To: arm design team
Subject: kick-off, small collaborative robot arm

Our customers run their own packing lines and pay for their own repairs. They want a six-axis collaborative robot arm that picks small cartons beside the packers, without a fence. We plan 1,500 a year.

**Work**
- Payload 3 kg at the tool flange, camera and gripper included, with its centre up to 120 mm beyond the flange. Cartons weigh up to 1 kg.
- Reach 625 mm, from the shoulder axis to the last wrist axis.
- Base, shoulder and elbow turn at 150°/s or more, the wrist axes at 200°/s.
- Base and wrist axes turn at least 300° each way.
- Repeatability ±0.05 mm.

**Site**
- Supply 48 V, 150 W on average.
- Dust and splashes: IP54.
- At most 21 kg with table fixing, camera and gripper, as it is lifted over running lines.
- Contact forces within ISO/TS 15066.
- If power fails, every joint must hold. Staff must then be able to free a joint by hand.

**Fits**
- Pedestals: four M6 on a 126 mm circle and two 6 mm dowels, 126 mm apart on a line 10 mm off centre.
- Tables: eight M6 on a 160 mm circle.
- Tool flange: ISO 9409-1-50-4-M6.
- The customers' smart camera (four M4, 40 x 40 mm) and vacuum gripper (same ISO pattern) come fitted. They need a 6 mm air hose and a 3.6 mm network cable from the table.

**Upkeep**
- A fitter with hand tools swaps a failed joint at the line within an hour.

**Cost**
- Build cost at most €4,500 without camera and gripper. Tooling may be spread over five years.

We have machining, grinding, sheet metal, fabrication and assembly halls. Suppliers cover forging, all common casting methods, extrusion, powder metal, plastics, rubber, heat treatment, coatings and electronics.

The designer's answer:

## What the joints must carry

The worst case is the arm stretched level with 3 kg, its centre 120 mm beyond the flange, and the wrist bent so that the load lies furthest out. From the first wrist axis that is 102.5 mm along and 214 mm across, or 237 mm. The load is then 760 mm from the shoulder axis: 3 x 9.81 x 0.760 = 22 N m. The arm's own links add about 36 N m on estimated masses, so the shoulder holds 58 N m. The same sum gives about 29 N m at the elbow and 8 N m at the first wrist axis.

## Three joint sizes

One joint size for all six axes would need one set of dies. But with the shoulder's size in the wrist, the arm gains about 5 kg, and the shoulder load rises from 58 to about 84 N m. That is more than the 64 N m this size is rated for, and the arm would pass 21 kg.

So there are three sizes: large for base and shoulder, medium for the elbow, small for the wrist. A large elbow would also hold. The medium one saves about 0.7 kg and narrows the barrel from 99 to 90 mm, at the price of a third set of dies. Large and medium share shaft bearings, brake, encoders and board.

The links are 266 and 256.5 mm between axes, and the wrist adds 102.5 mm: 625 mm.

## Gear and motor

A planetary gear with 3 arc minutes of play would let the tool wander 0.5 mm at full reach. A strain wave gear has practically none, and its unit brings the crossed roller bearing that carries the link. With the flexspline held, the ratio is 101.

| Joint | Motor | Rated / peak | Holds |
|---|---|---|---|
| Large | 1.1 N m | 64 / 107 N m | 58 N m |
| Medium | 0.5 N m | 35 / 70 N m | 29 N m |
| Small | 0.25 N m | 14 / 36 N m | 8 N m |

At 70% efficiency the large motor gives 1.1 x 101 x 0.7 = 78 N m, so the gear's average limit of 64 N m governs. Its 3,000 rpm make 178°/s at the joint.

The frameless stator is bonded into the housing, which cools it. A hollow 42CrMo4 shaft carries the rotor in two ball bearings, preloaded by a wave washer. In the large joint it presses with 140 N, against 107 N of gear thrust at peak torque.

Two magnetic discs sit behind the brake. The output's 17 bits alone make steps of 0.03 mm at full reach, so the motor's 19-bit disc does the fine positioning.

## Holding without power

A spring-applied friction brake needs a coil that holds off the full clamping spring all day. A pin brake needs only a light coil. A spring lifts a 6 mm pin between the three arms of a steel star on the motor shaft. A solenoid pushes it clear and then holds it at 16% duty: (0.16 x 48)² / 48 = 1.2 W.

The star lies between two friction rings, so a hard stop slips instead of breaking the gear. In the large joint this happens at 2 x 0.35 x 110 N x 12.2 mm = 0.94 N m on the motor, or 95 N m at the joint. That is above the 58 N m load and below the gear's 107.

The price is play. The motor can turn almost 120° before an arm meets the pin, so the joint drops up to 1.2°, or 13 mm at full reach. A loaded arm also grips its pin with more friction than the solenoid's 1.9 N can beat, so the controller first lifts the load off it.

## Joints that a fitter can take apart

Axial screws outside the housing would need a flange wider than the 99 mm barrel. Screws inside would be shut in by the gear. Instead, ten hexagon screws with captive washers stand loose in one part. The neighbour's keyholes pass over the heads, an 11° twist brings the narrow slots under the washers, and an open spanner tightens them through a gap in the side.

In the large coupling, M4 screws at 3 N m pull about 3.7 kN each: 10 x 3.7 kN x 0.12 x 41.5 mm = 184 N m of grip, against 107 N m. A radial screw fixes the angle. A rubber band covers each gap. At the turning joints its lip presses on an acetal ring.

## Housings and links

The T housings are die cast in A380, then bored in one set-up. At 9,000 a year, milling them from solid would work against the cost aim. Ribs carry the stator's sleeve and the coupling screws. The rim slants 15°: a flat one would have to clear the branch's crown, 48.5 mm up in the large size, and would wall in the motor's plug, which enters from the side under the board. PC-ABS caps close it over a foam gasket.

Both links use one 75 mm extruded tube, 4 mm thick between its ends. At 107 N m it sees 7 MPa. Turned 6061 ends are bonded in over 18 mm. Bent with that torque, the bond carries about 1.6 MPa in shear. A pin clocks each end.

The elbow bend and the base are gravity cast in A356. The bend's curved cavity needs a sand core, which pressure die casting doesn't suit. The base bolts straight to the pedestals. For tables, an 8 mm adapter plate takes it on the 160 mm circle.

## Wires inside, air outside

Running every motor and encoder lead down the arm would fill the joints. Each joint has its own drive board, so only 48 V and a CAN pair pass from board to board. They run through a tube on each joint's axis, tied at both ends, and twist in between. A full turn needs 142 mm of free wire in the arm. Base and shoulder have 144, the elbow just 142.

The wrist's tube has a 7 mm bore, too small for a 6 mm hose and a 3.6 mm cable beside the feed. Both run outside in a conduit, which slides through two strapped rings and ends in a swivelling clamp at the tool.

The tool body carries the ISO face, a small board and an M8 socket. A milled plate holds the camera, with the gripper under it.

## Assembly and repair

Each joint is built and wired on the bench. The arm then grows outward from the base. To swap a joint, the fitter opens the caps over its feeds' board ends, disconnects the wires there and cuts their ties, slides the bands aside and untwists the couplings. Apart from threadlocker, no bond has to be broken. Elbow and first wrist joint have a plug pair in the link's end. It and the tool board's plugs are reached only once the coupling is open.

## Check against the brief

- **Payload 3 kg:** not yet shown. On estimated masses the shoulder holds 58 N m against 64, under a tenth to spare, so joints and links must be weighed before release. Camera, plate and gripper take about 1.7 kg, which leaves 1.3 kg for the carton. The gripper's hold is to be tested.
- **Reach:** met, 625 mm.
- **Speed:** met by the drives, 178 and 237°/s against 150 and 200. Missed beside people: the cap of 0.6 m/s under Contact forces leaves base and shoulder 45°/s with the arm stretched out, and the shoulder 129°/s at most. With the load furthest out, the elbow keeps 70°/s, the first wrist axis 145°/s and the second 161°/s. This stays open: the buyer has yet to say whether it picks fast enough, or whether scanners may slow the arm only when someone is near.
- **Travel:** met by the bare arm, whose base and wrist axes turn ±360°. Missed with the conduit fitted: half a turn or more from the working pose, a wrist axis bends it too sharply. The elbow folded backward does the same. Before release the controller must be set to stop these axes short of that, at angles still to be found by turning each axis with the conduit on. The model still lacks these stops. Wrist joints wide enough for hose and cable would be heavier, so we ask the buyer: is less than half a turn each way enough with the conduit on? Whether the conduit is long enough with several axes at their ends together is to be tested.
- **Repeatability, wire life:** to be tested.
- **Mass:** met, 18.3 kg of 21 estimated with plate and tooling.
- **48 V:** met, the motors' rating. **150 W average:** to be tested.
- **IP54:** to be tested. The base is open below, so plate or pedestal must close it.
- **Contact forces:** missed at full speed. Stretched out, the shoulder swings the load at 2.4 m/s, and by ISO/TS 15066 the 3 kg alone would hit a chest with about 620 N, against 280 allowed. So a safety-rated cap in the controller holds both tool and elbow to 0.6 m/s, which slows the picking. Without foot and tooling, 14.6 kg of the arm move. Half of that and the 3 kg make 10.3 kg, which against a chest of 40 kg and 25 N/mm count as 8.2 kg: 0.6 x √(8.2 x 25,000) = 272 N. This sum leaves out the rotors, whose inertia the gears multiply and which weigh most with the arm folded. The forces at that speed are therefore to be tested, folded and stretched out, and the cap is lowered if they pass 280 N. They are judged from motor current alone, without torque sensors. A clamped hand or chest may bear only 140 N, so clamping force and pressure are to be measured too, and the current limit set to suit. The model still lacks this speed cap.
- **Holding on power loss:** met by calculation for a joint at rest, after a drop of up to 1.2°: the brakes slip at 95, 65 and 25 N m, above the loads of 58, 29 and 8. The slip torque, and how far a moving joint slips, are still to be measured.
- **Freeing by hand:** open, as the cap must come off first, which takes a hex key. A finger on the solenoid's plunger then frees the joint, whose load must be supported. Unless the buyer accepts a tool here, the cap needs a sealed opening over the plunger.
- **Pedestal, table, tool, camera and gripper fits:** met, with M6 on 126 and 160 mm circles, dowels 126 mm apart and 10 mm off centre, ISO 9409-1-50-4-M6, and M4 at 40 x 40 mm.
- **Joint swap in an hour:** to be tested.
- **€4,500:** not costed. Die-cast housings, one tube for both links, shared joint internals and the pin brake serve it. A priced parts list with its share of tooling must settle it before release.

design.py (build123d, millimetres) builds the pieces and their assembly, and ends with product, the parts list, where each made piece names the folder of its shop programs. Its other words: bodies: what moves as one, the first standing still; joins: how the copies of a body hold; order: each copy with the way it comes from, and how far; show: about six seconds of the product at work; stands: false if it is held, hung or bolted down; mounted: what a wall, door or bench holds; yearly: how many are made in a year; spec: the ratings, loads, sizes and flows of such a product; tools: tool points with their payload; harnesses: wires and cables with their ends, holds and runs, cut to length; tolerances: datums, sizes and fits that matter, by piece. Part 1 of 4:

FILE: design.py
"""Six-axis collaborative arm, 3 kg at 625 mm, on its adapter plate, with camera and cushion gripper."""
import math
from dataclasses import dataclass
from functools import cache
from typing import NamedTuple

from build123d import *


# ---------------------------------------------------------------- skeleton
SHOULDER_HEIGHT, SHOULDER_OFFSET = 157, 127
UPPER_ARM, ELBOW_OFFSET, FOREARM = 266, 110.5, 256.5
WRIST_STEP, TOOL_REACH = 102.5, 94
POSE = (-42, 8, 110, 28, -90, -63)  # J1 to J6, from the upright arm
TRAVEL = 360  # each way, every axis
RATIO = 101  # 200 and 202 teeth, flexspline held

# ---------------------------------------------------------------- fits and threads
PLAY = 0.02  # off the radius of a spigot
SNUG = 0.003  # the same for a js6 spigot, js5 if ground, in an H6 bore: these centre the wave generator in its gear
BOND = 0.03  # bond line of a round seat
JOURNAL_OVER = 0.005  # k5, on the radius
HUB_UNDER = 0.018  # bore of the cam hub, on the radius
LEAD_IN = 0.4
DOWEL_SLOT = 1  # a second locating hole is so much longer toward the first
DRAFT = 1.5
PITCH = {2: 0.4, 2.5: 0.45, 3: 0.5, 4: 0.7, 6: 1, 8: 0.5}  # M8 x 0.5 is the tool socket's
UNDER_REAMER = {"reamed": 1, "seat": 0.5}
CLEAR = {2: 2.4, 2.5: 2.9, 3: 3.4, 4: 4.5, 6: 6.6, 8: 9}


# ---------------------------------------------------------------- joint modules
# A module's origin is where its barrel and branch axes cross; +z runs to the cap, +x along the branch. Round sizes are radii.
@dataclass(frozen=True)
class Kit:
    """Shaft bearings, brake, encoder and board: one set for the arm's joints, one for the wrist's"""
    name: str
    bearing: str
    journal: float
    bearing_r: float
    bearing_w: float
    inner_ring: float
    seal_r: float
    tube: float  # wire tube, outside
    tube_seal: float
    pin_at: float  # brake pin, from the axis
    spacer_at: float
    board: float
    disc: tuple  # the brake's disc spring: outside, bore, thickness, free height, newtons when three quarters flat
    washer: tuple  # the bearings' wave washer: thickness, newtons as fitted; the gear's thrust at peak torque is 107 N at most, 51 in the wrist
    grommet: tuple  # its bore, and the hole that it sits in

    nose = property(lambda k: k.journal - 1)  # of the shaft, under cam and cam hub
    cam_screws = property(lambda k: k.tube_seal + 3)
    nut = property(lambda k: k.journal - 0.5)  # thread on the shaft's tail, pitch 1
    sleeve = property(lambda k: k.journal + 1)  # of the brake hub
    lining = property(lambda k: k.sleeve + 3)  # outside of the brake's friction rings
    land = property(lambda k: k.tube - 0.5)  # the wire tube's rear end
    motor_disc = property(lambda k: k.journal + 5)
    output_disc = property(lambda k: k.tube + 4)
    reader = property(lambda k: k.journal + 6.5)


ARM_KIT = Kit("Arm", "6804", journal=10, bearing_r=16, bearing_w=7, inner_ring=11.9, seal_r=15, tube=7, tube_seal=10, pin_at=25, spacer_at=28.5, board=39.5,
              disc=(34.6, 22.4, 0.5, 1.2, 118), washer=(0.5, 140), grommet=(2.5, 4.5))
WRIST_KIT = Kit("Wrist", "6802", journal=7.5, bearing_r=12, bearing_w=5, inner_ring=8.95, seal_r=12, tube=5, tube_seal=7, pin_at=21.5, spacer_at=23.5, board=33,
                disc=(27.7, 17.3, 0.3, 1.35, 37), washer=(0.3, 80), grommet=(2, 3.5))


@dataclass(frozen=True)
class Module:
    name: str
    kit: Kit
    barrel: float
    neck: float  # output end and branch
    branch: float  # to the branch's face
    out: float  # to the output face
    mouth: float  # to the housing's output end
    rim: float  # to the slanted rim, on the axis
    top: float  # to the cap's top
    screw: int  # coupling screws
    lip: float  # keyhole rim of a flange
    hub_length: float  # output flange
    gear: int  # strain wave size
    spline: float  # circular spline, outside
    spline_w: float
    spline_pitch: float
    race: float  # crossed roller bearing, outside
    race_w: float
    brim: float
    bolts: int  # screws in each of the gear's two circles
    stator: float  # frameless motor
    stack: float
    overhang: float
    air_gap: float
    rotor_seat: float
    motor: str
    amps: float
    rated: int  # the lesser of the gear's limit for average torque and the motor's at 70% efficiency
    peak: int  # the gear's repeated peak
    speed: int
    shim: float  # on the brake's disc spring, chosen on a torque gauge: 110, 76 or 36 N let it slip at 95, 65 or 25 N m on the joint
    posts: float  # circle of the cap's screws
    cap_screws: int

    flange = property(lambda s: s.neck - COVER)
    keyholes = property(lambda s: s.flange - s.screw - 1.5)
    hub = property(lambda s: s.keyholes - HEAD_PASS[s.screw] / 2 - 0.1)
    band = property(lambda s: s.lip + WASHERS[s.screw][1] + SPANNER_LANE[s.screw])  # from a coupling's face to the far side of the spanner's lane
    pilot = property(lambda s: s.spline_pitch + 4)
    teeth = property(lambda s: round(s.gear * 1.27, 1))
    race_pitch = property(lambda s: s.race - 3)
    brim_bore = property(lambda s: s.race - 7.5)
    race_split = property(lambda s: (s.spline_pitch + s.race_pitch) / 2)
    sleeve = property(lambda s: s.stator - 1.3)  # bore behind the stator
    carrier = property(lambda s: s.barrel - 4)
    z_spline = property(lambda s: s.hub_length - s.out)
    z_race = property(lambda s: s.z_spline + s.spline_w + 1)
    z_brim = property(lambda s: s.z_race + s.race_w)
    z_shoulder = property(lambda s: s.z_brim + s.brim + FRONT_PLATE)
    z_stack = property(lambda s: s.z_shoulder + 2 + s.overhang)
    z_carrier = property(lambda s: s.top - REAR_ROOM)  # the carrier's rear face
    z_deck = property(lambda s: s.z_carrier - CARRIER)


LARGE = Module("Large", ARM_KIT, barrel=49.5, neck=48.5, branch=59.5, out=67.5, mouth=56.5, rim=39, top=68, screw=4, lip=4, hub_length=9.5,
               gear=20, spline=35, spline_w=7.5, spline_pitch=31, race=45, race_w=17, brim=3, bolts=12,
               stator=35, stack=18, overhang=5, air_gap=25.5, rotor_seat=20, motor="1.1 N m, 3000 rpm", amps=8, rated=64, peak=107, speed=178,
               shim=0.4, posts=43, cap_screws=4)
MEDIUM = Module("Medium", ARM_KIT, barrel=45, neck=44, branch=52.5, out=63.5, mouth=52.5, rim=36, top=65, screw=4, lip=4, hub_length=9.5,
                gear=17, spline=30, spline_w=6.5, spline_pitch=27, race=40, race_w=16, brim=3, bolts=12,
                stator=30, stack=10, overhang=4.5, air_gap=21.5, rotor_seat=16.5, motor="0.5 N m, 4000 rpm", amps=5.5, rated=35, peak=70, speed=178,
                shim=0.2, posts=37.5, cap_screws=3)
SMALL = Module("Small", WRIST_KIT, barrel=38.5, neck=37.5, branch=49.5, out=53, mouth=44, rim=31, top=60, screw=3, lip=3, hub_length=8,
               gear=14, spline=25, spline_w=6, spline_pitch=22, race=35, race_w=13.5, brim=2.5, bolts=8,
               stator=25, stack=8, overhang=4, air_gap=17.5, rotor_seat=13, motor="0.25 N m, 5000 rpm", amps=3.4, rated=14, peak=36, speed=237,
               shim=0.3, posts=31, cap_screws=3)

# housing and cap
SLANT, BLEND, WALL = 15, 3, 3.4
RIB, SLEEVE_WALL, WINDOW = 6, 3, 12  # round the stator
BRANCH_RIB, BRANCH_RING, BRANCH_EYE = 1.8, 2.5, 10
RIM_BEAD, RIM_BEAD_W, RIM_BEAD_AT = 0.9, 1.8, 1.3  # just under the cap's skirt
CAP_WALL, CAP_EDGE, CAP_BEAD, CAP_SKIRT, CAP_WELL = 2.2, 2.5, 3.5, 2.35, 5.5
CAP_ROUND = 6  # edge of the large and medium caps
CAP_LEDGE, CAP_STEP = 4.4, 1.2  # round the small cap's raised top
CAP_FLAT, CAP_FACET = 0.6, 7  # the top is flat over this share of the radius, and falls off at this angle
GASKET_SHEET, GASKET = 2, 1.35  # foam, free and squeezed
SEAL_WASHER = 1.2  # under each cap screw
POST_ANGLES = (60, 180, 300)

# keyhole coupling: its origin is the middle of the mating faces, +z toward the keyholes, +x toward the position screw
COUPLING_SCREWS, TWIST = 10, 11
SCREW_STEP = 360 / (COUPLING_SCREWS + 1)  # the position screw takes the eleventh place
WASHERS = {3: (7, 0.5), 4: (9, 0.8)}  # hard, and captive under each head: across, thick
SCREW_LENGTHS = {3: 10, 4: 12}
HEAD_PASS, SHANK_PASS = {3: 7.4, 4: 9.4}, {3: 3.2, 4: 4.3}
SPANNER_LANE = {3: 4.5, 4: 5}  # an open spanner of 5.5 or 7, and 1 to spare
SPIGOT, RECESS = 1.5, 1.6
KEY_DEPTH, KEY_SEAT, KEY_SLOT = 2.7, 1.6, 4.6  # position screw: below the face, inside the flange's rim, slot's width
COVER, BAND_SQUEEZE, RING_COLLAR, RING_WALL, RING_PLAY = 1.5, 0.4, 2.5, 2, 0.2

# drive; heights count from the carrier's rear face
FRONT_PLATE, FRONT_PILOT, SEAL_W, WEB = 4, 1.4, 5, 1
CAM_BOSS, CAM_HUB, CAM_GRIP, TUBE_SEAL_AT, TUBE_SEAL_W = 3, 6, 6, 2.5, 3
CORD, CORD_GROOVE, CORD_DEPTH = 1, 1.3, 0.75  # the gear's two O-rings
REAR_ROOM, CARRIER, CARRIER_SPIGOT, CARRIER_LIP, WAVE, WAVE_FREE, WAVE_W = 46, 8, 2, 1.2, 0.8, 1.3, 2.2
TUBE_WALL, TUBE_DISC, TUBE_STOP, TUBE_HUB, TUBE_END = 1.5, 2.5, 3, 8.4, 24
GROMMET_LIP, GROMMET_TAIL, OUTLET_TAIL = 1.2, 7.5, 15
WHEEL_AT, WHEEL, WHEEL_ARMS, WHEEL_RING, WHEEL_PLAY = 4, 2, 3, 1.8, 0.12
ARM_ROOT, ARM_TIP, ARM_SHOULDER, ARM_BLEND = 3.5, 1.2, 2, 3
LINING, PRESSURE_PLATE, SPRING_ROOM, SLEEVE_FLAT = 0.8, 1, 1.2, 0.5
DISC_SLOTS, DISC_SLOT_W, DISC_SLOT_END = 18, 1.5, 11  # in the wrist's disc spring
SHIMS = {ARM_KIT: (22, 30), WRIST_KIT: (17, 24)}  # DIN 988
FLAT, FLAT_PLAY, NUT_W, NOTCH_W, MOTOR_DISC = 0.45, 0.1, 3, 3, 1.5
HUB_FACE, SLEEVE_FLAT_AT, PRESSURE_PLATE_AT = WHEEL_AT - LINING, WHEEL_AT + WHEEL + 0.1, WHEEL_AT + WHEEL + LINING
NUT_AT = PRESSURE_PLATE_AT + PRESSURE_PLATE + SPRING_ROOM
PIN_ANGLE, PIN_STROKE, PIN_R, PIN_LENGTH, PIN_TOP = 240, 2.5, 3, 10, WHEEL_AT - 0.5
GUIDE_R, GUIDE = 5, 10  # drill bush DIN 179 A 6 x 10
SPRING_D, SPRING_WIRE, SPRING_FREE, SPRING_FITTED, SPRING_COILS = 4, 0.3, 13, 7, 8  # 0.6 N with the brake set, 1.05 N released
SPRING_FOOT = PIN_TOP - GUIDE - 0.5
DISC_AT, DISC_TOP, READ_GAP, BRIDGE_AT, BRIDGE, BOARD_AT, BOARD = 13.9, 17.3, 0.6, 19, 3, 28, 1.6
DOWEL_ANGLES = (43, 317)
SOLENOID, SOLENOID_AT, SOLENOID_LENGTH, SOLENOID_EARS = 7, 9.8, 17, 9.5
PUSH_ROD, ARMATURE, POLE_AT, BUTTON, BUTTON_TOP = 1, 3, 15, 2, 32
WIRE_NOTCH, BOARD_NOTCH, TIE_SLOT, LEAD_SLOT, LINER = 12, 7, 2, 7, 0.5
MOTOR_ANGLE, ENCODER_ANGLE, BRAKE_ANGLE, TERMINAL_ANGLE, BUS_ANGLE = 120, 154, 203, 27, 190  # sockets round the board
MOTOR_SOCKET, READER_ARC = 23.5, 300  # the motor's socket reaches so far in from the board's edge, into a gap of bridge and reader

# ---------------------------------------------------------------- base, links, tool end
PLATE_R, PLATE, PLATE_BOLTS = 90, 8, 80
BASE_R, BASE_BOLTS, BASE_SEAT, BASE_DOWEL, BASE_DOWEL_DEPTH = 70, 63, 10.2, 10, 7
BASE_HEIGHT, BASE_SKIRT, BASE_NECK, BASE_TURN = SHOULDER_HEIGHT - LARGE.out, 20, 78, 160
BASE_WALL, DECK = 5, 11
SOCKET_AT, SOCKET_PAD, SOCKET_BORE, SOCKET_SCREWS = 25, 32, 20, 19.8  # M23 square flange
UPPER_TUBE, TUBE_WALLS, LAP = 37.5, 3.5, 18
SHOULDER_FLARE, ELBOW_FLARE, FOREARM_COLLAR = 12, 8, 0.8
TIE_MOUNT, TIE_MOUNT_AT = (5, 12, 3.5), 44  # in each link's tube, from its outer coupling
CLOCK_PIN, CLOCK_PIN_AT, CLOCK_NOTCH = 3, 2.5, 5  # sets the two ends of a link in line
ELBOW_FACE, ELBOW_REACH, ELBOW_WALL = ELBOW_OFFSET - MEDIUM.out, 52.5, 4.5
TOOL_LENGTH, TOOL_RING, TOOL_FLOOR, TOOL_ROOM = TOOL_REACH - SMALL.out, 8, 13, 27
ISO_SPIGOT, ISO_HEIGHT, ISO_RECESS, ISO_BOLTS, ISO_DEPTH = 31.5, 7, 15.75, 25, 6  # ISO 9409-1-50-4-M6
TOOL_SOCKET_AT, TOOL_SOCKET_END = 26, 47
SOCKET_BERTH = 13  # degrees between the tool socket and the nearest ring screw
TOOL_BOARD, TOOL_BOARD_SCREWS, TOOL_SPACER = 25, 20, 3
TOOL_BOARD_ANGLES = (20, 160, 270)

# ---------------------------------------------------------------- added equipment; heights count from the tool flange
MOUNT_REACH, MOUNT, MOUNT_SPIGOT, MOUNT_DOWEL = 150, 12, 3, 7
CAMERA_W, CAMERA_FRONT, CAMERA_BACK, CAMERA_H = 60, 146, 82, 44
CAMERA_SCREWS = [(x, y) for x in (-20, 20) for y in (-134, -94)]
GRIP, GRIP_CORNER, GRIP_BODY = 52, 22, 41
GRIP_NECK, GRIP_LID, GRIP_FLOOR, GRIP_FRAME, GRIP_SEAM, GRIP_TIP = -50, -60, -112, -129, -143, -171
GRIP_PILLAR = -3  # left of this the body is as wide as its floor, and houses valve and ejector
VALVE_EDGES, VALVE_AT, VALVE_H, VALVE_PROUD = (-18, -12), -96, 40, 0.6  # it is sunk into the pillar's corner
PORTS_AT, SILENCER_AT, REGULATOR_AT, THROTTLE_AT = -22, -82, -109, (26, -82)
INLET_AT, INLET_TURN, INLET_RISE, INLET_REACH = (-33.5, -33.5, -36), 200, 12, 16  # on the lid, behind the camera
TERMINAL_AT = (GRIP_BODY + 3, 0, -93)
BOX, BOX_TOP = (49, 84, 24), -160
CONDUIT, CONDUIT_CUT, STRAP, STRAP_W = 14.25, 2100, 2, 22
UPPER_STRAP_AT, FOREARM_STRAP_AT, TOOL_STRAP_AT, TOOL_STRAP_TILT = 120, 132, 16, 12
UPPER_STRAP_TURN, FOREARM_STRAP_TURN, TOOL_STRAP_TURN = 230, 230, 253  # where the conduit lies, round each link
UPPER_STRAP_LAP, FOREARM_STRAP_LAP, TOOL_STRAP_LAP = (231, 286), (250, 290), (75, 155)
SADDLE, SADDLE_W, SADDLE_FLOOR, SADDLE_CHEEK = 6, 16, 1.5, 3  # a holder's foot, which its strap runs through
GLIDE_BORE, GLIDE_MOUTH, GLIDE_R, GLIDE_W = 17.5, 18, 19.5, 24  # the conduit slides and turns in these rings
UPPER_GLIDE_AT, UPPER_GLIDE_SKEW = 63, 35  # this ring leads the conduit off behind the shoulder
FOREARM_GLIDE_SKEW, STRAP_EYE, STRAP_EYE_AT = 20, 24, 54  # this one leads it down behind the forearm; the strap's bight round it
CLAMP_AT, CLAMP_R, CLAMP_W, CLAMP_LEAN = 63, 16.5, 18, 20  # holds the conduit's end in place of a turn of the tool strap
PIVOT, PIVOT_HEAD, PIVOT_DEPTH, PIVOT_PLAY = 4, 4.8, 2, 0.1  # the clamp turns on this stud, whose head keeps it in the saddle
HATCH, HATCH_TURN, HATCH_RISE = (-355, 330, 15), 140, 24  # where the conduit comes up through the table


# ================================================================ helpers
def polar(r, angle, *z):
    return (r * math.cos(math.radians(angle)), r * math.sin(math.radians(angle)), *z)


def circle_of(r, count, first=0.0):
    return [polar(r, first + k * 360 / count) for k in range(count)]


def lean(depth, angle=DRAFT):
    return depth * math.tan(math.radians(angle))


def up(z):
    return Plane.XY.offset(z)


def down(z):
    """A face that looks down; its y runs against the piece's."""
    return Plane((0, 0, z), x_dir=(1, 0, 0), z_dir=(0, 0, -1))


def section(*corners):
    """An outline in the xz plane through (r, z) corners; a third number chamfers the corner, or rounds it if negative."""
    with BuildSketch() as outline:
        Polygon(*[c[:2] for c in corners], align=None)
        for r, z, size in (c for c in corners if len(c) > 2):
            corner = outline.vertices().sort_by_distance((r, z, 0))[0]
            chamfer(corner, size) if size > 0 else fillet(corner, -size)
    return Plane.XZ * outline.face()


def band_section(inner, outer, z0, z1):
    return section((inner, z0), (outer, z0), (outer, z1), (inner, z1))


def turned(outline, holes=()):
    with BuildPart() as piece:
        revolve(outline, Axis.Z)
        drill(holes)
    return piece.part


def ring(inner, outer, z0, z1):
    return turned(band_section(inner, outer, z0, z1))


class Holes(NamedTuple):
    """Like holes in one face. kind: drilled, tapped, reamed, seat (reamed, with a flat floor), flat (a counterbore), sunk (a countersink of that diameter)
    or slot (for a dowel, along the face's y)."""
    name: str
    face: Plane
    spots: list
    d: float
    depth: float
    kind: str = "drilled"
    through: bool = False


STANDING, HANGING = (Align.CENTER, Align.CENTER, Align.MIN), (Align.CENTER, Align.CENTER, Align.MAX)


def drill(patterns):
    """Cuts patterns of holes into the part being built."""
    for h in patterns:
        with Locations(*[h.face.location * Pos(*spot) for spot in h.spots]):
            if h.kind == "sunk":
                Cone(h.d / 2 - h.depth, h.d / 2, h.depth, align=HANGING, mode=Mode.SUBTRACT)
                continue
            if h.kind == "slot":
                Box(h.d + PLAY, DOWEL_SLOT, h.depth, align=HANGING, mode=Mode.SUBTRACT)
                with GridLocations(0, DOWEL_SLOT, 1, 2):
                    Cylinder((h.d + PLAY) / 2, h.depth, align=HANGING, mode=Mode.SUBTRACT)
                continue
            Cylinder(h.d / 2, h.depth, align=HANGING, mode=Mode.SUBTRACT)
            if h.kind == "tapped" and not h.through:
                Cylinder((h.d - PITCH[h.d]) / 2, h.depth + 2 * PITCH[h.d], align=HANGING, mode=Mode.SUBTRACT)
            if h.kind in UNDER_REAMER and not h.through:
                Cylinder(h.d / 2 - 0.1, h.depth + UNDER_REAMER[h.kind], align=HANGING, mode=Mode.SUBTRACT)


def threads(patterns):
    return [{"male": False, "d": h.d, "pitch": PITCH[h.d], "from": h.face.from_local_coords((*spot, 0)), "to": h.face.from_local_coords((*spot, -h.depth))}
            for h in patterns if h.kind == "tapped" for spot in h.spots]


# ================================================================ keyhole coupling
def screw_angles():
    return [(k + 1) * SCREW_STEP for k in range(COUPLING_SCREWS)]


def key_face(face, r):
    """Where the position screw enters, at the radius r."""
    return Plane(face.from_local_coords((r, 0, -KEY_DEPTH)), x_dir=face.z_dir, z_dir=face.x_dir)


def coupling_holes(s, face, through=0):
    """The screw side of a coupling: ten standing screws and the radial position screw."""
    return [Holes("coupling screws", face, [polar(s.keyholes, a) for a in screw_angles()], s.screw, through or s.screw + 4.5, "tapped", bool(through)),
            Holes("position screw seat", key_face(face, s.neck + 1), [(0, 0)], 7.2, 1 + COVER + KEY_SEAT, "flat"),
            Holes("position screw", key_face(face, s.flange - KEY_SEAT), [(0, 0)], 2.5, 5.8, "tapped")]


def keyhole_sketch(s):
    with BuildSketch() as keyholes:
        with Locations(*[Rot(0, 0, a) for a in screw_angles()]):
            SlotArc(Edge.make_circle(s.keyholes, start_angle=0, end_angle=TWIST), SHANK_PASS[s.screw])
        with Locations(*[polar(s.keyholes, a + TWIST) for a in screw_angles()]):
            Circle(HEAD_PASS[s.screw] / 2)
    return keyholes.sketch


def key_slot_sketch(s):
    with BuildSketch() as slot:
        with Locations((s.flange, 0)):
            SlotCenterToCenter(2 * KEY_SEAT, KEY_SLOT)
    return slot.sketch


def cut_keyholes(s, z):
    """The keyhole side of a coupling, in a rim whose face lies at z."""
    extrude(Pos(0, 0, z) * keyhole_sketch(s), s.lip, dir=(0, 0, 1), mode=Mode.SUBTRACT)
    extrude(Pos(0, 0, z) * key_slot_sketch(s), SPIGOT, dir=(0, 0, 1), mode=Mode.SUBTRACT)


def spigot_section(s, z):
    return section((0, z - 1), (s.pilot - PLAY, z - 1), (s.pilot - PLAY, z + SPIGOT, 0.3), (0, z + SPIGOT))


# ================================================================ T housing, cap and seals
def branch_face(s):
    return Plane((s.branch, 0, 0), x_dir=(0, 0, 1), z_dir=(1, 0, 0))


def rim_face(s, lift=0.0):
    return Plane((0, 0, s.rim + lift), x_dir=(0, 1, 0), z_dir=(-lean(1, SLANT), 0, 1))


def housing_skin(s, stock=0.0):
    """Barrel and branch, with the swept step down to the neck."""
    with BuildPart() as skin:
        with Locations((0, 0, -s.mouth - stock)):
            Cylinder(s.barrel, s.mouth + s.top, rotation=(0, 0, 180), align=STANDING)
        with BuildSketch(branch_face(s).offset(stock)):
            Circle(s.neck)
        extrude(amount=-s.branch - stock)
        split(bisect_by=rim_face(s), keep=Keep.BOTTOM)
        with BuildPart(mode=Mode.SUBTRACT):
            r, z = s.barrel + 1, -s.mouth
            with BuildSketch(Plane.XZ):
                with BuildLine():
                    Spline((r, z + 1.5), (0.6 * r, 0.71 * z), (0.1 * r, 0.55 * z), (-0.5 * r, 0.7 * z), (-r, z + 2))
                    Polyline((-r, z + 2), (-r, z - 2), (r, z - 2), (r, z + 1.5))
                make_face()
            extrude(amount=r, both=True)
            Cylinder(s.neck, 4 * s.mouth, rotation=(0, 0, 180), mode=Mode.SUBTRACT)
        with BuildSketch(branch_face(s).offset(stock)):
            Circle(s.pilot - PLAY + stock / 2)
        extrude(amount=SPIGOT)
        if not stock:
            chamfer(skin.faces().sort_by(Axis.X)[-1].edges(), 0.3)
    return skin.part


def rim_bead(s):
    with BuildPart() as bead:
        revolve(Rot(0, 0, 180) * band_section(s.barrel - 1, s.barrel + RIM_BEAD, 0, s.top), Axis.Z)
        split(bisect_by=rim_face(s, -RIM_BEAD_AT), keep=Keep.BOTTOM)
        split(bisect_by=rim_face(s, -RIM_BEAD_AT - RIM_BEAD_W), keep=Keep.TOP)
        fillet(bead.faces().filter_by(GeomType.PLANE).sort_by(Axis.Z)[0].outer_wire().edges(), RIM_BEAD - 0.1)
    return bead.part


def crease(s, part):
    """The edges in which branch and barrel meet."""
    on_both = lambda p: abs(math.hypot(p.X, p.Y) - s.barrel) < 0.01 and abs(math.hypot(p.Y, p.Z) - s.neck) < 0.01
    return [e for e in part.edges().filter_by(GeomType.BSPLINE) if on_both(e.position_at(0.4, PositionMode.PARAMETER))]


def cell_sketch(inner, outer, angle, rib, corner=1.6):
    """One pocket between two rings and two radial ribs, about the x axis."""
    apex = rib / 2 / math.sin(math.radians(angle / 2))
    with BuildSketch() as cell:
        Circle(outer)
        Circle(inner, mode=Mode.SUBTRACT)
        Polygon((0, apex), (lean(outer, angle / 2), apex + outer), (-lean(outer, angle / 2), apex + outer), align=None, mode=Mode.INTERSECT)
        fillet(cell.vertices(), corner)
    return Rot(0, 0, -90) * cell.sketch


def cored(outline, depth):
    """A drafted pocket that hangs from z = 0; the outline is symmetric about x."""
    with BuildPart() as pocket:
        extrude(outline, depth, dir=(0, 0, 1), taper=DRAFT)
    return Rot(180, 0, 0) * pocket.part


def rear_room(s, stock=0.0):
    """The room under the cap, and the pockets between the ribs that carry the stator's sleeve"""
    r, deck = s.barrel - WALL, s.z_deck + stock
    cell = cored(cell_sketch(s.stator + SLEEVE_WALL, r - 0.3, 360 / s.bolts, RIB, 2), s.z_deck - s.z_shoulder - WALL)
    with BuildPart() as room:
        revolve(section((0, deck), (r + lean(stock), deck), (r + lean(s.top - s.z_deck), s.top), (0, s.top)), Axis.Z)
        with Locations((0, 0, s.z_deck + 1)), PolarLocations(0, s.bolts):
            add(cell)
    return room.part


@cache
def branch_pockets(s):
    """Pockets between the rings and ribs of the branch, down to the barrel's wall, and the wire window."""
    face, middle, step, depth = branch_face(s).offset(2).location, s.pilot - BRANCH_RING, SCREW_STEP, s.branch - 10
    outer, beside_key = (cored(cell_sketch(s.pilot + 0.6, s.neck - wall, step, s.screw + 2.6), depth) for wall in (BRANCH_RING, BRANCH_RING + 1))
    inner = cored(cell_sketch(BRANCH_EYE + BRANCH_RIB, middle, step, BRANCH_RIB), depth)
    mouth = cell_sketch(BRANCH_EYE - 3, middle, 2 * step, BRANCH_RIB)
    with BuildSketch() as eye:
        Circle(BRANCH_EYE)
        add(mouth)
    with BuildSketch() as slot:
        with Locations((middle / 2 - 4, 0)):
            SlotOverall(middle + 6, WINDOW)
    centre, window = cored(eye.sketch, depth), cored(slot.sketch, s.branch + 2 - s.race_pitch)
    with BuildPart() as pockets:
        with Locations(*[face * Rot(0, 0, (k + 0.5) * step) for k in (0, COUPLING_SCREWS)]):
            add(beside_key)
        with Locations(*[face * Rot(0, 0, (k + 0.5) * step) for k in range(1, COUPLING_SCREWS)]):
            add(outer)
            add(inner)
        add(face * centre)
        Cylinder(s.barrel - 0.3, 4 * s.neck, rotation=(0, 0, 180), mode=Mode.SUBTRACT)
        add(face * window)
    return pockets.part


def housing_bore(s):
    seat = s.z_stack + s.stack
    return section((0, -s.mouth), (s.race + LEAD_IN, -s.mouth), (s.race, LEAD_IN - s.mouth), (s.race, s.z_shoulder), (s.stator + BOND, s.z_shoulder, LEAD_IN),
                   (s.stator + BOND, seat), (s.sleeve, seat), (s.sleeve, s.z_deck - LEAD_IN), (s.sleeve + 1, s.z_deck + 1 - LEAD_IN), (0, s.z_deck + 1 - LEAD_IN))


def race_spots(s):
    return circle_of(s.race_pitch, s.bolts, 180 / s.bolts)


def spline_spots(s):
    """The output screws stand in pairs."""
    return [polar(s.spline_pitch, (k + 0.5) * 720 / s.bolts + side * 11) for k in range(s.bolts // 2) for side in (-1, 1)]


def carrier_spots(s):
    """On four of the ribs, clear of the cap's standoffs."""
    if s.cap_screws == 4:
        return circle_of(s.carrier - 4, 4, 75)
    rib = 22.5 if s.bolts == 8 else 45
    return [polar(s.carrier - 4, a) for a in (rib, 180 - rib, 180 + rib, -rib)]


def housing_holes(s):
    return [Holes("gear screws", down(s.z_shoulder), race_spots(s), 3, 8, "tapped"),
            Holes("carrier screws", up(s.z_deck), carrier_spots(s), 3, 6.5, "tapped"),
            *coupling_holes(s, branch_face(s))]


def make_housing(s):
    skin, room, pockets, bead = housing_skin(s), rear_room(s), branch_pockets(s), rim_bead(s)
    with BuildPart() as housing:
        add(skin)
        add(room, mode=Mode.SUBTRACT)
        add(pockets, mode=Mode.SUBTRACT)
        revolve(housing_bore(s), Axis.Z, mode=Mode.SUBTRACT)
        fillet(crease(s, housing.part), BLEND)
        add(bead)
        drill(housing_holes(s))
    return housing.part


def post_angles(s):
    return [(k + 0.5) * 360 / s.cap_screws for k in range(s.cap_screws)]


def post_spots(s):
    return [polar(s.posts, a) for a in post_angles(s)]


def cap_seat(s):
    """Height at which the cap's bosses stand on the standoffs."""
    return s.top - CAP_WELL - 2.5


def cap_facets(s, z):
    """The small cap's top falls off at two sides."""
    return [Plane((0, side * CAP_FLAT * s.barrel, z), z_dir=(0, side * lean(1, CAP_FACET), 1)) for side in (-1, 1) if s is SMALL]


def cap_skin(s):
    """The small cap has a raised top; the others are plain and rounded, and their screws lie in open scallops."""
    low = s.rim - lean(s.barrel, SLANT) - 5
    r = s.barrel + 0.3 - lean(s.top - low, 2)
    raised = [(r, s.top - CAP_STEP, -CAP_EDGE), (s.barrel - CAP_LEDGE, s.top - CAP_STEP), (s.barrel - CAP_LEDGE - 1, s.top)]
    with BuildSketch() as well:
        if s is SMALL:
            Circle(3.5)
        else:
            with Locations((5, 0)):
                SlotCenterToCenter(10, 7)
    scallop = cored(well.sketch, CAP_WELL + 1)
    with BuildPart() as skin:
        revolve(section((0, low), (s.barrel + 0.3, low), *(raised if s is SMALL else [(r, s.top, -CAP_ROUND)]), (0, s.top)), Axis.Z)
        with BuildPart():  # bead along the rim
            revolve(section((0, low), (s.barrel + 1.9, low), (s.barrel + 1.9 - lean(s.top - low, 1), s.top), (0, s.top)), Axis.Z)
            split(bisect_by=rim_face(s, CAP_BEAD - 0.5), keep=Keep.BOTTOM)
        split(bisect_by=rim_face(s, GASKET - CAP_SKIRT), keep=Keep.TOP)
        for facet in cap_facets(s, s.top):
            split(bisect_by=facet, keep=Keep.BOTTOM)
        with Locations(*[Rot(0, 0, a) * Pos(s.posts, 0, s.top + 1) for a in post_angles(s)]):
            add(scallop, mode=Mode.SUBTRACT)
    return skin.part


def cap_room(s):
    low, roof = s.rim - lean(s.barrel, SLANT) - 5, s.top - CAP_WALL
    r = s.barrel + 0.3 - CAP_WALL
    with BuildSketch() as boss:
        with Locations((s.posts + 5, 0)):
            SlotCenterToCenter(10, 10.6)
    lug = cored(boss.sketch, s.top - cap_seat(s))
    with BuildPart() as room:
        revolve(section((0, low), (r, low), (r - lean(roof - low, 2), roof, -CAP_EDGE - CAP_STEP), (0, roof)), Axis.Z)
        for facet in cap_facets(s, roof):
            split(bisect_by=facet, keep=Keep.BOTTOM)
        with Locations(*[Pos(0, 0, s.top) * Rot(0, 0, a) for a in post_angles(s)]):
            add(lug, mode=Mode.SUBTRACT)
        with BuildPart():  # rebate for the gasket and the housing's rim
            revolve(section((0, low), (s.barrel + 0.55, low), (s.barrel + 0.55 - lean(s.top - low, 0.7), s.top), (0, s.top)), Axis.Z)
            split(bisect_by=rim_face(s, GASKET), keep=Keep.BOTTOM)
        with Locations(*[(x, y, cap_seat(s)) for x, y in post_spots(s)]):
            Cylinder(CLEAR[3] / 2, s.top - CAP_WELL - cap_seat(s), align=STANDING)
    return room.part


def make_cap(s):
    skin, room = cap_skin(s), cap_room(s)
    with BuildPart() as cap:
        add(skin)
        add(room, mode=Mode.SUBTRACT)
    return cap.part


def make_gasket(s):
    """Lies on the slanted rim, so it is an ellipse"""
    tilt = math.cos(math.radians(SLANT))
    with BuildPart() as gasket:
        with BuildSketch():
            Ellipse(s.barrel, s.barrel / tilt)
            Ellipse(s.barrel - 3.1, (s.barrel - 3.1) / tilt, mode=Mode.SUBTRACT)
        extrude(amount=GASKET_SHEET)
    return gasket.part


def ring_width(s):
    """What the spanner's lane leaves of the turning gap"""
    return s.out - s.mouth - s.band


def make_sliding_ring(s):
    """A closed ring, centred in the housing's mouth; the band's lip slides on it and presses it against the housing's end."""
    w, bore, seat = ring_width(s), s.race - RING_WALL, s.race - RING_PLAY
    return turned(section((bore, 0), (s.neck + 0.1, 0), (s.neck + 0.1, w), (seat, w, -0.3), (seat, w + RING_COLLAR, LEAD_IN), (bore + lean(w + RING_COLLAR), w + RING_COLLAR)))


def make_sealing_band(s):
    """Stretched on the output flange's rim; drawn with its lip in the ring that it presses on."""
    bore, r, tip = s.flange - 0.25, s.neck + 0.3, s.band + BAND_SQUEEZE
    return turned(section((bore, 0), (r, 0), (r, tip - 2), (r - 0.2, tip), (r - 1.05, tip), (r - 1.1, tip - 2.5), (bore, s.lip)))


def make_link_band(s):
    return ring(s.flange - 0.25, s.neck + 0.3, 0, s.band + FOREARM_COLLAR * (s is SMALL))


# ================================================================ drive
def hub_spots(kit):
    return circle_of(kit.tube + 4.5, 4, 45)


def output_flange_section(s):
    z, bore, disc = -s.out, s.kit.tube + 1.5, s.kit.tube + 8.2
    return section((bore, z + RECESS + TUBE_DISC, 0.3), (disc, z + RECESS + TUBE_DISC), (disc, z + RECESS), (s.pilot, z + RECESS), (s.pilot, z, 0.3),
                   (s.flange, z, 0.3), (s.flange, z + s.lip), (s.hub, z + s.lip), (s.hub, s.z_spline + 1.5, 0.3), (s.spline + PLAY, s.z_spline + 1.5, 0.3),
                   (s.spline + PLAY, s.z_spline), (bore, s.z_spline))


def output_flange_holes(s):
    face = down(RECESS - s.out)
    return [Holes("output screws", face, spline_spots(s), CLEAR[3], s.hub_length - RECESS, through=True),
            Holes("their heads", face, spline_spots(s), 6, 3.2, "flat"),
            Holes("tube hub screws", face.offset(-TUBE_DISC), hub_spots(s.kit), 2.5, s.hub_length - RECESS - TUBE_DISC, "tapped", True)]


def make_output_flange(s):
    with BuildPart() as flange:
        revolve(output_flange_section(s), Axis.Z)
        cut_keyholes(s, -s.out)
        drill(output_flange_holes(s))
    return flange.part


def front_flange_section(s):
    """Carries the front motor bearing and the shaft seal; its pilot, cut in one chucking with the bearing's seat, centres the flexspline"""
    k, z = s.kit, s.z_shoulder
    web, r, face, pilot = z - k.bearing_w, k.inner_ring + 1.2, z - FRONT_PLATE, s.brim_bore - SNUG
    return section((k.bearing_r, z, LEAD_IN), (k.bearing_r, web), (r, web), (r, web - WEB), (k.seal_r, web - WEB), (k.seal_r, web - WEB - SEAL_W, LEAD_IN),
                   (k.bearing_r + 3, web - WEB - SEAL_W, LEAD_IN), (k.bearing_r + 3, face - FRONT_PILOT), (pilot, face - FRONT_PILOT, 0.3), (pilot, face),
                   (s.race - SNUG, face), (s.race - SNUG, z, 0.6))


def front_flange_holes(s):
    return [Holes("gear screws", up(s.z_shoulder), race_spots(s), CLEAR[3], FRONT_PLATE, through=True)]


def make_front_flange(s):
    return turned(front_flange_section(s), front_flange_holes(s))


def carrier_section(s):
    k, c = s.kit, s.z_carrier
    return section((k.inner_ring + 1, c), (k.inner_ring + 1, c - CARRIER_LIP), (k.bearing_r, c - CARRIER_LIP), (k.bearing_r, s.z_deck - CARRIER_SPIGOT, LEAD_IN),
                   (s.sleeve - SNUG, s.z_deck - CARRIER_SPIGOT, LEAD_IN), (s.sleeve - SNUG, s.z_deck), (s.carrier, s.z_deck, 0.6), (s.carrier, c, LEAD_IN))


def spacer_spots(kit):
    return [polar(kit.spacer_at, a) for a in POST_ANGLES]


def dowel_spots(kit):
    return [polar(kit.spacer_at, a) for a in DOWEL_ANGLES]


def pin_spot(kit):
    return polar(kit.pin_at, PIN_ANGLE)


def carrier_holes(s):
    face, pin = up(s.z_carrier), [pin_spot(s.kit)]
    return [Holes("carrier screws", face, carrier_spots(s), CLEAR[3], CARRIER, through=True),
            Holes("their heads", face, carrier_spots(s), 6, 3.2, "flat"),
            Holes("cap standoffs", face, post_spots(s), 3, CARRIER, "tapped", True),
            Holes("bridge spacers", face, spacer_spots(s.kit), 2.5, 5.3, "tapped"),
            Holes("bridge dowels", face, dowel_spots(s.kit), 3, 5, "reamed"),
            Holes("brake pin guide", face, pin, 2 * GUIDE_R, GUIDE - PIN_TOP, "seat"),
            Holes("its vent", face.offset(SPRING_FOOT), pin, 1.6, CARRIER + CARRIER_SPIGOT + SPRING_FOOT, through=True)]


def carrier_slots(s):
    """Angle, width and inner end's centre of the slots for the through wires and the motor's leads."""
    return [(0, WIRE_NOTCH, s.stator + SLEEVE_WALL - 0.3 + WIRE_NOTCH / 2), (MOTOR_ANGLE, LEAD_SLOT + 3, s.stator - 1)]


def make_carrier(s):
    with BuildPart() as carrier:
        revolve(carrier_section(s), Axis.Z)
        with BuildSketch(up(s.z_carrier)):
            for angle, width, r in carrier_slots(s):
                with Locations(Rot(0, 0, angle) * Pos(r + 10, 0)):
                    SlotCenterToCenter(20, width)
        extrude(amount=-CARRIER - CARRIER_SPIGOT, mode=Mode.SUBTRACT)
        drill(carrier_holes(s))
    return carrier.part


def cam_end(s):
    """Where the wave generator lies against the cam hub."""
    return s.z_spline + s.spline_w + CAM_BOSS


def rear_bearing_at(s):
    return s.z_carrier - CARRIER_LIP - WAVE - s.kit.bearing_w


def tail_thread(s):
    """Where the thread for the brake's nut starts and ends."""
    return s.z_carrier + NUT_AT + NUT_W - 0.1, s.z_carrier + NUT_AT - 0.5


def shaft_section(s):
    """Hollow motor shaft; both journals are k5, and its tail carries the brake's nut and centres the motor's encoder disc"""
    k, c = s.kit, s.z_carrier
    bore, seat, collar, nose, rotor = k.tube + 0.5, k.journal + JOURNAL_OVER, k.journal + 1.3, k.nose - SNUG, s.rotor_seat - BOND
    z0, z1, a, b = s.z_spline + TUBE_SEAL_AT + TUBE_SEAL_W + 0.5, c + NUT_AT + NUT_W + MOTOR_DISC - 0.1, s.z_stack - 2, s.z_stack + s.stack + 2
    shoulder, thread_end = cam_end(s) + CAM_HUB, tail_thread(s)[0]
    return section((bore, z0), (nose, z0, 0.3), (nose, shoulder), (seat, shoulder, 0.3), (seat, s.z_shoulder), (collar, s.z_shoulder), (collar, a - 2),
                   (s.rotor_seat + 1, a - 2, 0.3), (s.rotor_seat + 1, a), (rotor, a), (rotor, b, 0.5), (collar, b), (collar, rear_bearing_at(s)),
                   (seat, rear_bearing_at(s)), (seat, c + WHEEL_AT, 0.3), (k.nut, c + WHEEL_AT), (k.nut, thread_end, 0.3), (k.nut - 0.7, thread_end), (k.nut - 0.7, z1, 0.2), (bore, z1))


def make_shaft(s):
    with BuildPart() as shaft:
        revolve(shaft_section(s), Axis.Z)
        with Locations((0, 0, s.z_carrier - CARRIER_LIP)), PolarLocations(s.kit.journal - FLAT, 2):  # flats that drive the brake hub
            Box(2, 12, CARRIER_LIP + WHEEL_AT, align=(Align.MIN, Align.CENTER, Align.MIN), mode=Mode.SUBTRACT)
    return shaft.part


def cam_spots(kit):
    return circle_of(kit.cam_screws, 4, 45)


def cam_hub_section(kit):
    """Pressed on the shaft's nose, 0.03 tight, while the bare shaft stands on the anvil; it slips at ten times the peak torque"""
    bore, r = kit.nose - HUB_UNDER, kit.cam_screws + 2.5
    return section((bore, 0, 0.3), (r, 0, 0.3), (r, CAM_HUB, 0.3), (bore, CAM_HUB, 0.3))


def cam_hub_holes(kit):
    return [Holes("cam screws", up(CAM_HUB), cam_spots(kit), 2, CAM_HUB, "tapped", True)]


def make_cam_hub(kit):
    return turned(cam_hub_section(kit), cam_hub_holes(kit))


def wire_tube_section(s):
    """The output's encoder disc stands on the shoulder of its rear end"""
    k, z0, z1, seat = s.kit, RECESS + TUBE_STOP - s.out, s.z_carrier + TUBE_END, s.z_carrier + DISC_AT
    bore = k.tube - TUBE_WALL
    return section((bore, z0), (k.tube, z0, 0.2), (k.tube, seat, 0.2), (k.land - 0.01, seat), (k.land - 0.01, z1, 0.3), (bore, z1))


def make_wire_tube(s):
    return turned(wire_tube_section(s))


def tube_hub_section(kit):
    """The tube is bonded in up to a shoulder; the grommet snaps into the web."""
    r, eye = kit.tube, kit.grommet[1]
    room = eye + GROMMET_LIP + 0.1
    return section((eye, 0), (r + 8, 0, 0.3), (r + 8, TUBE_DISC, LEAD_IN), (r + 1.5 - PLAY, TUBE_DISC), (r + 1.5 - PLAY, TUBE_HUB, 0.3), (r + 0.05, TUBE_HUB, 0.3),
                   (r + 0.05, TUBE_STOP), (room, TUBE_STOP), (room, BOARD), (eye, BOARD))


def tube_hub_holes(kit):
    return [Holes("screws", down(0), hub_spots(kit), CLEAR[2.5], TUBE_DISC, through=True), Holes("their heads", down(0), hub_spots(kit), 5.6, 1.4, "sunk")]


def make_tube_hub(kit):
    return turned(tube_hub_section(kit), tube_hub_holes(kit))


def hub_rim(kit):
    return round(kit.disc[0] / 2 + 1.7, 1)


def brake_hub_section(kit):
    """Slides on the shaft's flats, and the nut clamps it against the rear bearing. Its flange carries one friction ring"""
    j, z, top = kit.journal, -CARRIER_LIP - WAVE, HUB_FACE
    bore = j - FLAT + FLAT_PLAY
    return section((j + PLAY, z, 0.2), (j + 1.3, z), (j + 1.3, top - 1.8), (hub_rim(kit), top - 1.8, 0.3), (hub_rim(kit), top), (kit.sleeve, top), (kit.sleeve, NUT_AT, 0.1),
                   (bore, NUT_AT), (bore, 0), (j + PLAY, -0.8))


def hub_bore_sketch(kit):
    with BuildSketch() as bore:
        Circle(kit.journal + PLAY)
        Rectangle(2 * (kit.journal - FLAT + FLAT_PLAY), 4 * kit.journal, mode=Mode.INTERSECT)
    return bore.sketch


def make_brake_hub(kit):
    with BuildPart() as hub:
        revolve(brake_hub_section(kit), Axis.Z)
        extrude(hub_bore_sketch(kit), NUT_AT, both=True, mode=Mode.SUBTRACT)
        with BuildSketch():  # a peg spanner holds it here while the nut is turned
            with PolarLocations(hub_rim(kit) + 1, 2):
                SlotCenterToCenter(2, NOTCH_W)
        extrude(amount=WHEEL_AT, mode=Mode.SUBTRACT)
        with Locations((0, 0, SLEEVE_FLAT_AT)), PolarLocations(kit.sleeve - SLEEVE_FLAT, 2):  # flats that drive the pressure plate
            Box(2, 12, NUT_AT, align=(Align.MIN, Align.CENTER, Align.MIN), mode=Mode.SUBTRACT)
    return hub.part


def make_friction_ring(kit):
    return ring(kit.sleeve + 0.1, kit.lining, 0, LINING)


def pressure_plate_sketch(kit):
    """Turns with the hub, so nothing rubs on spring or nut; it carries the second friction ring"""
    with BuildSketch() as plate:
        Circle(round(kit.disc[0] / 2 + 0.2, 1))
        with BuildSketch(mode=Mode.SUBTRACT):
            Circle(kit.sleeve + 0.1)
            Rectangle(2 * (kit.sleeve - SLEEVE_FLAT + 0.08), 4 * kit.sleeve, mode=Mode.INTERSECT)
    return plate.sketch


def make_pressure_plate(kit):
    with BuildPart() as plate:
        extrude(pressure_plate_sketch(kit), PRESSURE_PLATE, dir=(0, 0, 1))
    return plate.part


def make_brake_shim(s):
    return ring(s.kit.sleeve + 0.05, SHIMS[s.kit][1] / 2, 0, s.shim)

def brake_wheel_sketch(kit):
    """A light star whose ring and tapered arms spring alike. Caught at full speed it has 0.035 J and strikes with 290 N, the slip torque counted in:
    that is about 1000 MPa, in steel that yields at 1350"""
    root, tip = kit.sleeve + WHEEL_RING, kit.pin_at - PUSH_ROD - 0.4
    flank = math.degrees(math.acos(root / (root + ARM_SHOULDER)))
    with BuildSketch() as wheel:
        with BuildLine():  # the ring swells along its tangents toward each arm
            for a in range(0, 360, 360 // WHEEL_ARMS):
                Polyline(polar(root, a - flank), polar(root + ARM_SHOULDER, a), polar(root, a + flank))
                CenterArc((0, 0), root, a + flank, 360 / WHEEL_ARMS - 2 * flank)
        make_face()
        with PolarLocations(0, WHEEL_ARMS):
            Polygon((root - 1, -ARM_ROOT / 2), (tip, -ARM_TIP / 2), (tip, ARM_TIP / 2), (root - 1, ARM_ROOT / 2), align=None)
        fillet(wheel.vertices().filter_by(lambda v: root + 0.1 < math.hypot(v.X, v.Y) < root + ARM_SHOULDER), ARM_BLEND)
        Circle(kit.sleeve + WHEEL_PLAY, mode=Mode.SUBTRACT)
    return wheel.sketch


def make_brake_wheel(kit):
    with BuildPart() as wheel:
        extrude(brake_wheel_sketch(kit), WHEEL, dir=(0, 0, 1))
    return wheel.part


def ring_nut_sketch(kit):
    """Seats on the brake hub; a socket spanner reaches its four notches past the encoder disc that it carries"""
    with BuildSketch() as nut:
        Circle(kit.reader)
        with PolarLocations(kit.reader, 4):
            Rectangle(2 * (kit.reader - kit.motor_disc), NOTCH_W, mode=Mode.SUBTRACT)
    return nut.sketch


def make_ring_nut(kit):
    with BuildPart() as nut:
        extrude(ring_nut_sketch(kit), NUT_W, dir=(0, 0, 1))
        Cylinder(kit.nut, NUT_W, align=STANDING, mode=Mode.SUBTRACT)
    return nut.part


def brake_pin_section():
    """A hardened cup over its spring; the wheel strikes it 1.5 above the guide"""
    foot, r, well, roof = PIN_TOP - PIN_LENGTH, PIN_R - PLAY, SPRING_D / 2 + 0.1, SPRING_FOOT + SPRING_FITTED
    return section((well, foot), (r, foot, 0.3), (r, PIN_TOP, 0.2), (0, PIN_TOP), (0, roof), (well, roof))


def make_brake_pin():
    return turned(brake_pin_section())


def make_brake_spring():
    """The room that its coils take when fitted"""
    return ring(SPRING_D / 2 - SPRING_WIRE, SPRING_D / 2, 0, SPRING_FITTED)


def solenoid_spots(kit):
    return [tuple((Rot(0, 0, PIN_ANGLE) * Pos(kit.pin_at, side * SOLENOID_EARS)).position)[:2] for side in (-1, 1)]


def reader_spots(kit):
    return [polar(kit.journal + 8.5, a) for a in POST_ANGLES[:2]]


def bridge_sketch(kit):
    """Three arms on the standoffs, two on the dowels, and a lobe for the solenoid"""
    with BuildSketch() as bridge:
        Circle(kit.journal + 7)
        with Locations(Rot(0, 0, MOTOR_ANGLE) * Pos(kit.board, 0)):
            Rectangle(2 * MOTOR_SOCKET, kit.board, mode=Mode.SUBTRACT)
        with Locations(*[Rot(0, 0, a) * Pos(kit.spacer_at / 2, 0) for a in POST_ANGLES + DOWEL_ANGLES]):
            SlotCenterToCenter(kit.spacer_at, 7.5)
        for post, dowel in zip(spacer_spots(kit)[::2], dowel_spots(kit)):
            middle = (Vector(post) + Vector(dowel)) / 2
            with Locations(middle):
                SlotCenterPoint((0, 0), Vector(post) - middle, 7.5)
        with Locations(Rot(0, 0, PIN_ANGLE) * Pos((kit.pin_at + SOLENOID + 3) / 2, 0)):
            RectangleRounded(kit.pin_at + SOLENOID + 3, 2 * SOLENOID_EARS + 6, 7)
        with Locations(pin_spot(kit)):
            Circle(SOLENOID + 0.1, mode=Mode.SUBTRACT)
    return bridge.sketch


def bridge_holes(kit):
    return [Holes("spacers", up(BRIDGE), spacer_spots(kit), 2.7, BRIDGE, through=True),
            Holes("solenoid and reader", up(BRIDGE), solenoid_spots(kit) + reader_spots(kit), CLEAR[2], BRIDGE, through=True),
            Holes("dowels", up(BRIDGE), dowel_spots(kit), 3, BRIDGE, "reamed", True),
            Holes("tube bush", up(BRIDGE), [(0, 0)], 2 * kit.land + 2, BRIDGE, "reamed", True)]


def make_bridge(kit):
    with BuildPart() as bridge:
        extrude(bridge_sketch(kit), BRIDGE, dir=(0, 0, 1))
        drill(bridge_holes(kit))
    return bridge.part


def drive_board_sketch(kit):
    with BuildSketch() as board:
        Circle(kit.board)
        Circle(kit.grommet[1], mode=Mode.SUBTRACT)
        with Locations(pin_spot(kit)):  # the brake's release button
            Circle(BUTTON + 0.5, mode=Mode.SUBTRACT)
        with PolarLocations(kit.board + 2.5, 3, POST_ANGLES[0]):  # the cap's standoffs pass here
            SlotCenterToCenter(10, 7.4, mode=Mode.SUBTRACT)
        with Locations((kit.board, 0)):  # the wires from the branch rise here, and are tied to the edge
            RectangleRounded(2 * BOARD_NOTCH, WIRE_NOTCH, 2, mode=Mode.SUBTRACT)
        with Locations((kit.board - BOARD_NOTCH - 2 - TIE_SLOT / 2, 0)):
            SlotOverall(6, TIE_SLOT, rotation=90, mode=Mode.SUBTRACT)
    return board.sketch


def board_sockets(kit):
    """Centres of the power terminals and bus sockets on top, and of the motor, encoder and brake sockets underneath.
    The motor's plug goes in from the side, above the housing's rim."""
    return {"J1": polar(kit.board - 7.5, TERMINAL_ANGLE), "J2": (kit.board - 25, -11), "J3": polar(kit.spacer_at - 8, BUS_ANGLE), "J4": (14, -1),
            "J5": polar(kit.board - 16, MOTOR_ANGLE), "J6": polar(kit.board - 4.2, ENCODER_ANGLE), "J7": polar(kit.board - 4, BRAKE_ANGLE)}


def make_drive_board(kit):
    with BuildPart() as board:
        extrude(drive_board_sketch(kit), BOARD, dir=(0, 0, 1))
        drill([Holes("screws", up(BOARD), spacer_spots(kit), 2.7, BOARD, through=True)])
    return board.part


# ================================================================ base and links
def base_bolts():
    return circle_of(BASE_BOLTS, 4, 45)


def base_dowels():
    return [(BASE_DOWEL, side * BASE_BOLTS) for side in (-1, 1)]


def adapter_plate_section():
    return section((0, 0), (PLATE_R, 0, 0.5), (PLATE_R, PLATE, 0.5), (0, PLATE))


def table_spots():
    return circle_of(PLATE_BOLTS, 8, 22.5)


def adapter_plate_holes():
    return [Holes("base bolts", up(PLATE), base_bolts(), 6, PLATE, "tapped", True), Holes("dowels", up(PLATE), base_dowels(), 6, PLATE, "reamed", True),
            Holes("table bolts", up(PLATE), table_spots(), CLEAR[6], PLATE, through=True), Holes("their heads", up(PLATE), table_spots(), 11, 4, "flat")]


def make_adapter_plate():
    return turned(adapter_plate_section(), adapter_plate_holes())


def socket_face():
    return Plane((BASE_R, 0, SOCKET_AT), x_dir=(0, 1, 0), z_dir=(1, 0, 0))


def socket_spots():
    return [(x * SOCKET_SCREWS / 2, y * SOCKET_SCREWS / 2) for x in (-1, 1) for y in (-1, 1)]


def base_skin(stock=0.0):
    """The flared foot with its four bolt pockets; +x points to the socket."""
    top, foot = BASE_HEIGHT + (SPIGOT + stock if stock else 0), BASE_R + lean(stock, 2)
    with BuildSketch() as pocket:
        with Locations((BASE_BOLTS + 10, 0)):
            SlotCenterToCenter(20, 12 + 2 * lean(BASE_NECK))
    scallop = cored(pocket.sketch, BASE_NECK)
    with BuildPart() as skin:
        revolve(section((0, -stock), (foot, -stock), (BASE_R - lean(BASE_SKIRT, 2), BASE_SKIRT, -50), (LARGE.neck + lean(BASE_HEIGHT - BASE_NECK, 2), BASE_NECK, -50),
                        (LARGE.neck - lean(top - BASE_HEIGHT, 2), top), (0, top)), Axis.Z)
        with BuildSketch(up(-stock)):  # pad of the socket
            with Locations((BASE_R - 10 + 2.8, 0)):
                RectangleRounded(20 + 2 * lean(stock, 2), SOCKET_PAD + 6 + 2 * lean(stock, 2), 3)
        extrude(amount=SOCKET_AT + SOCKET_PAD / 2 + stock, taper=2)
        with Locations((0, 0, BASE_SEAT + BASE_NECK)), PolarLocations(0, 4, 45):
            add(scallop, mode=Mode.SUBTRACT)
    return skin.part


def base_room():
    """Open to the floor, with lugs behind the bolt pockets and dowels, and a recess behind the socket"""
    r, roof, bore = BASE_R - BASE_WALL, BASE_HEIGHT - DECK, LARGE.pilot - BRANCH_RING - 1.5
    with BuildPart() as room:
        with BuildSketch(up(-3)):
            with Locations((BASE_R - 13.8, 0)):
                RectangleRounded(20, SOCKET_PAD - 3, 3)
        extrude(amount=SOCKET_AT + SOCKET_PAD / 2 - 2, taper=2)
        revolve(section((0, -3), (r, -3), (r - 1, BASE_SKIRT - 1, -45), (LARGE.neck - BASE_WALL, roof, -3), (bore + 0.5, roof, -2), (bore, BASE_HEIGHT + 4), (0, BASE_HEIGHT + 4)), Axis.Z)
        with Locations(*[(x, y, -3) for x, y in base_bolts()]):
            Cone(10, 12.5, roof, align=STANDING, mode=Mode.SUBTRACT)
        with Locations(*[(x, y, -3) for x, y in base_dowels()]):
            Cone(5.5, 7.5, roof, align=STANDING, mode=Mode.SUBTRACT)
    return room.part


def base_holes():
    return [Holes("base bolts", down(0), base_bolts(), CLEAR[6], BASE_SEAT, through=True), Holes("dowel", down(0), base_dowels()[:1], 6, BASE_DOWEL_DEPTH, "reamed"),
            Holes("second dowel", down(0), base_dowels()[1:], 6, BASE_DOWEL_DEPTH, "slot"),
            Holes("socket", socket_face(), [(0, 0)], SOCKET_BORE, 15, through=True), Holes("socket screws", socket_face(), socket_spots(), 2.5, 5.5, "tapped", True),
            *coupling_holes(LARGE, up(BASE_HEIGHT))]


def make_base():
    skin, room = base_skin(), base_room()
    with BuildPart() as base:
        add(skin)
        revolve(spigot_section(LARGE, BASE_HEIGHT), Axis.Z)
        add(room, mode=Mode.SUBTRACT)
        split(bisect_by=socket_face(), keep=Keep.BOTTOM)
        drill(base_holes())
    return base.part


def link_end_section(s, tube, flare):
    """Keyhole rim, spanner groove, flare or collar, and the lap that is bonded into the tube."""
    bore, lap, z = s.hub - 3.5, tube - TUBE_WALLS - 0.05, s.band + flare
    inside = [(lap - 2.45, z + LAP, LEAD_IN), *([(lap - 2.45, z - 4), (bore, s.band - 1)] if bore > lap - 2.45 else [(lap - 2.45, z + 7), (bore, z + 1)])]
    outside = [(s.neck, s.band), (s.neck, s.band + 1), (tube, z - 3.5, -5), (tube, z)] if tube < s.neck else [(s.flange, s.band), (s.flange, z)]
    return section((bore, RECESS), (s.pilot, RECESS), (s.pilot, 0, 0.3), (s.flange, 0, 0.3), (s.flange, s.lip), (s.hub, s.lip), (s.hub, s.band), *outside,
                   (lap, z), (lap, z + LAP, 0.8), *inside)


def clock_face(s, tube, flare):
    """On the lap, in line with the position screw."""
    return Plane((tube - TUBE_WALLS, 0, s.band + flare + CLOCK_PIN_AT), x_dir=(0, 1, 0), z_dir=(1, 0, 0))


def link_end_holes(s, tube, flare):
    return [Holes("clocking pin", clock_face(s, tube, flare), [(0, 0)], CLOCK_PIN, max(3, tube - s.hub + 0.2), "reamed", True)]


SHOULDER_END, ELBOW_END, FOREARM_END = (LARGE, UPPER_TUBE, SHOULDER_FLARE), (MEDIUM, UPPER_TUBE, ELBOW_FLARE), (SMALL, SMALL.neck, FOREARM_COLLAR)
UPPER_SPAN = UPPER_ARM - LARGE.branch - MEDIUM.branch - LARGE.band - MEDIUM.band - SHOULDER_FLARE - ELBOW_FLARE
FOREARM_SPAN = FOREARM - ELBOW_REACH - SMALL.branch - 2 * (SMALL.band + FOREARM_COLLAR)


def make_link_end(s, tube, flare):
    with BuildPart() as end:
        revolve(link_end_section(s, tube, flare), Axis.Z)
        cut_keyholes(s, 0)
        drill(link_end_holes(s, tube, flare))
    return end.part


def link_tube_section(r, length):
    seat, bore, deep = r - TUBE_WALLS, r - TUBE_WALLS - 0.5, LAP + 0.5
    return section((seat, 0, 0.3), (r, 0), (r, length), (seat, length, 0.3), (seat, length - deep), (bore, length - deep), (bore, deep), (seat, deep))


def make_link_tube(r, length):
    with BuildPart() as tube:
        revolve(link_tube_section(r, length), Axis.Z)
        with BuildSketch(up(0), up(length - CLOCK_NOTCH)):  # a notch inside each mouth takes the end's clocking pin
            with Locations((r - TUBE_WALLS - 1, 0)):
                SlotCenterToCenter(4, CLOCK_PIN + 2 * PLAY)
        extrude(amount=CLOCK_NOTCH, mode=Mode.SUBTRACT)
    return tube.part


def elbow_faces():
    """Toward J3's output, and toward the forearm."""
    return Plane((0, 0, ELBOW_FACE), x_dir=(-1, 0, 0), z_dir=(0, 0, 1)), Plane((ELBOW_REACH, 0, 0), x_dir=(0, 0, -1), z_dir=(1, 0, 0))


def elbow_loft(wall=0.0, steps=10):
    """Circles between the bend's tight inner curve and its full outer one; both ends stop short of the faces."""
    big, small, z0, x1 = MEDIUM.neck, SMALL.neck, ELBOW_FACE - 2, ELBOW_REACH - 2
    with BuildPart() as bend:
        for k in range(steps + 1):
            c, n = 1 - math.cos(k * math.pi / 2 / steps), math.sin(k * math.pi / 2 / steps)
            inside, outside = Vector(big + (x1 - big) * c, 0, z0 - (z0 - small) * n), Vector((x1 + big) * c - big, 0, z0 - (z0 + small) * n)
            with BuildSketch(Plane((inside + outside) / 2, x_dir=inside - outside, z_dir=(inside - outside).cross(Vector(0, 1, 0)))):
                Circle((inside - outside).length / 2 - wall)
        loft()
    return bend.part


def elbow_skin(stock=0.0):
    bend = elbow_loft()
    with BuildPart() as skin:
        add(bend)
        for s, face in zip((MEDIUM, SMALL), elbow_faces()):
            with Locations(face.offset(-2).location * Rot(0, 0, 180)):
                Cylinder(s.neck, 2 + stock, align=STANDING)
    return skin.part


def elbow_room(past=SPIGOT):
    """The sand core's shape: it leaves a flange at each face"""
    bend = elbow_loft(ELBOW_WALL)
    with BuildPart() as room:
        add(bend)
        for face in elbow_faces():
            split(bisect_by=face.offset(-DECK), keep=Keep.BOTTOM)
        for s, face in zip((MEDIUM, SMALL), elbow_faces()):
            with Locations(face.offset(past).location):
                Cylinder(s.pilot - 4, past + DECK + 1, align=HANGING)
    return room.part
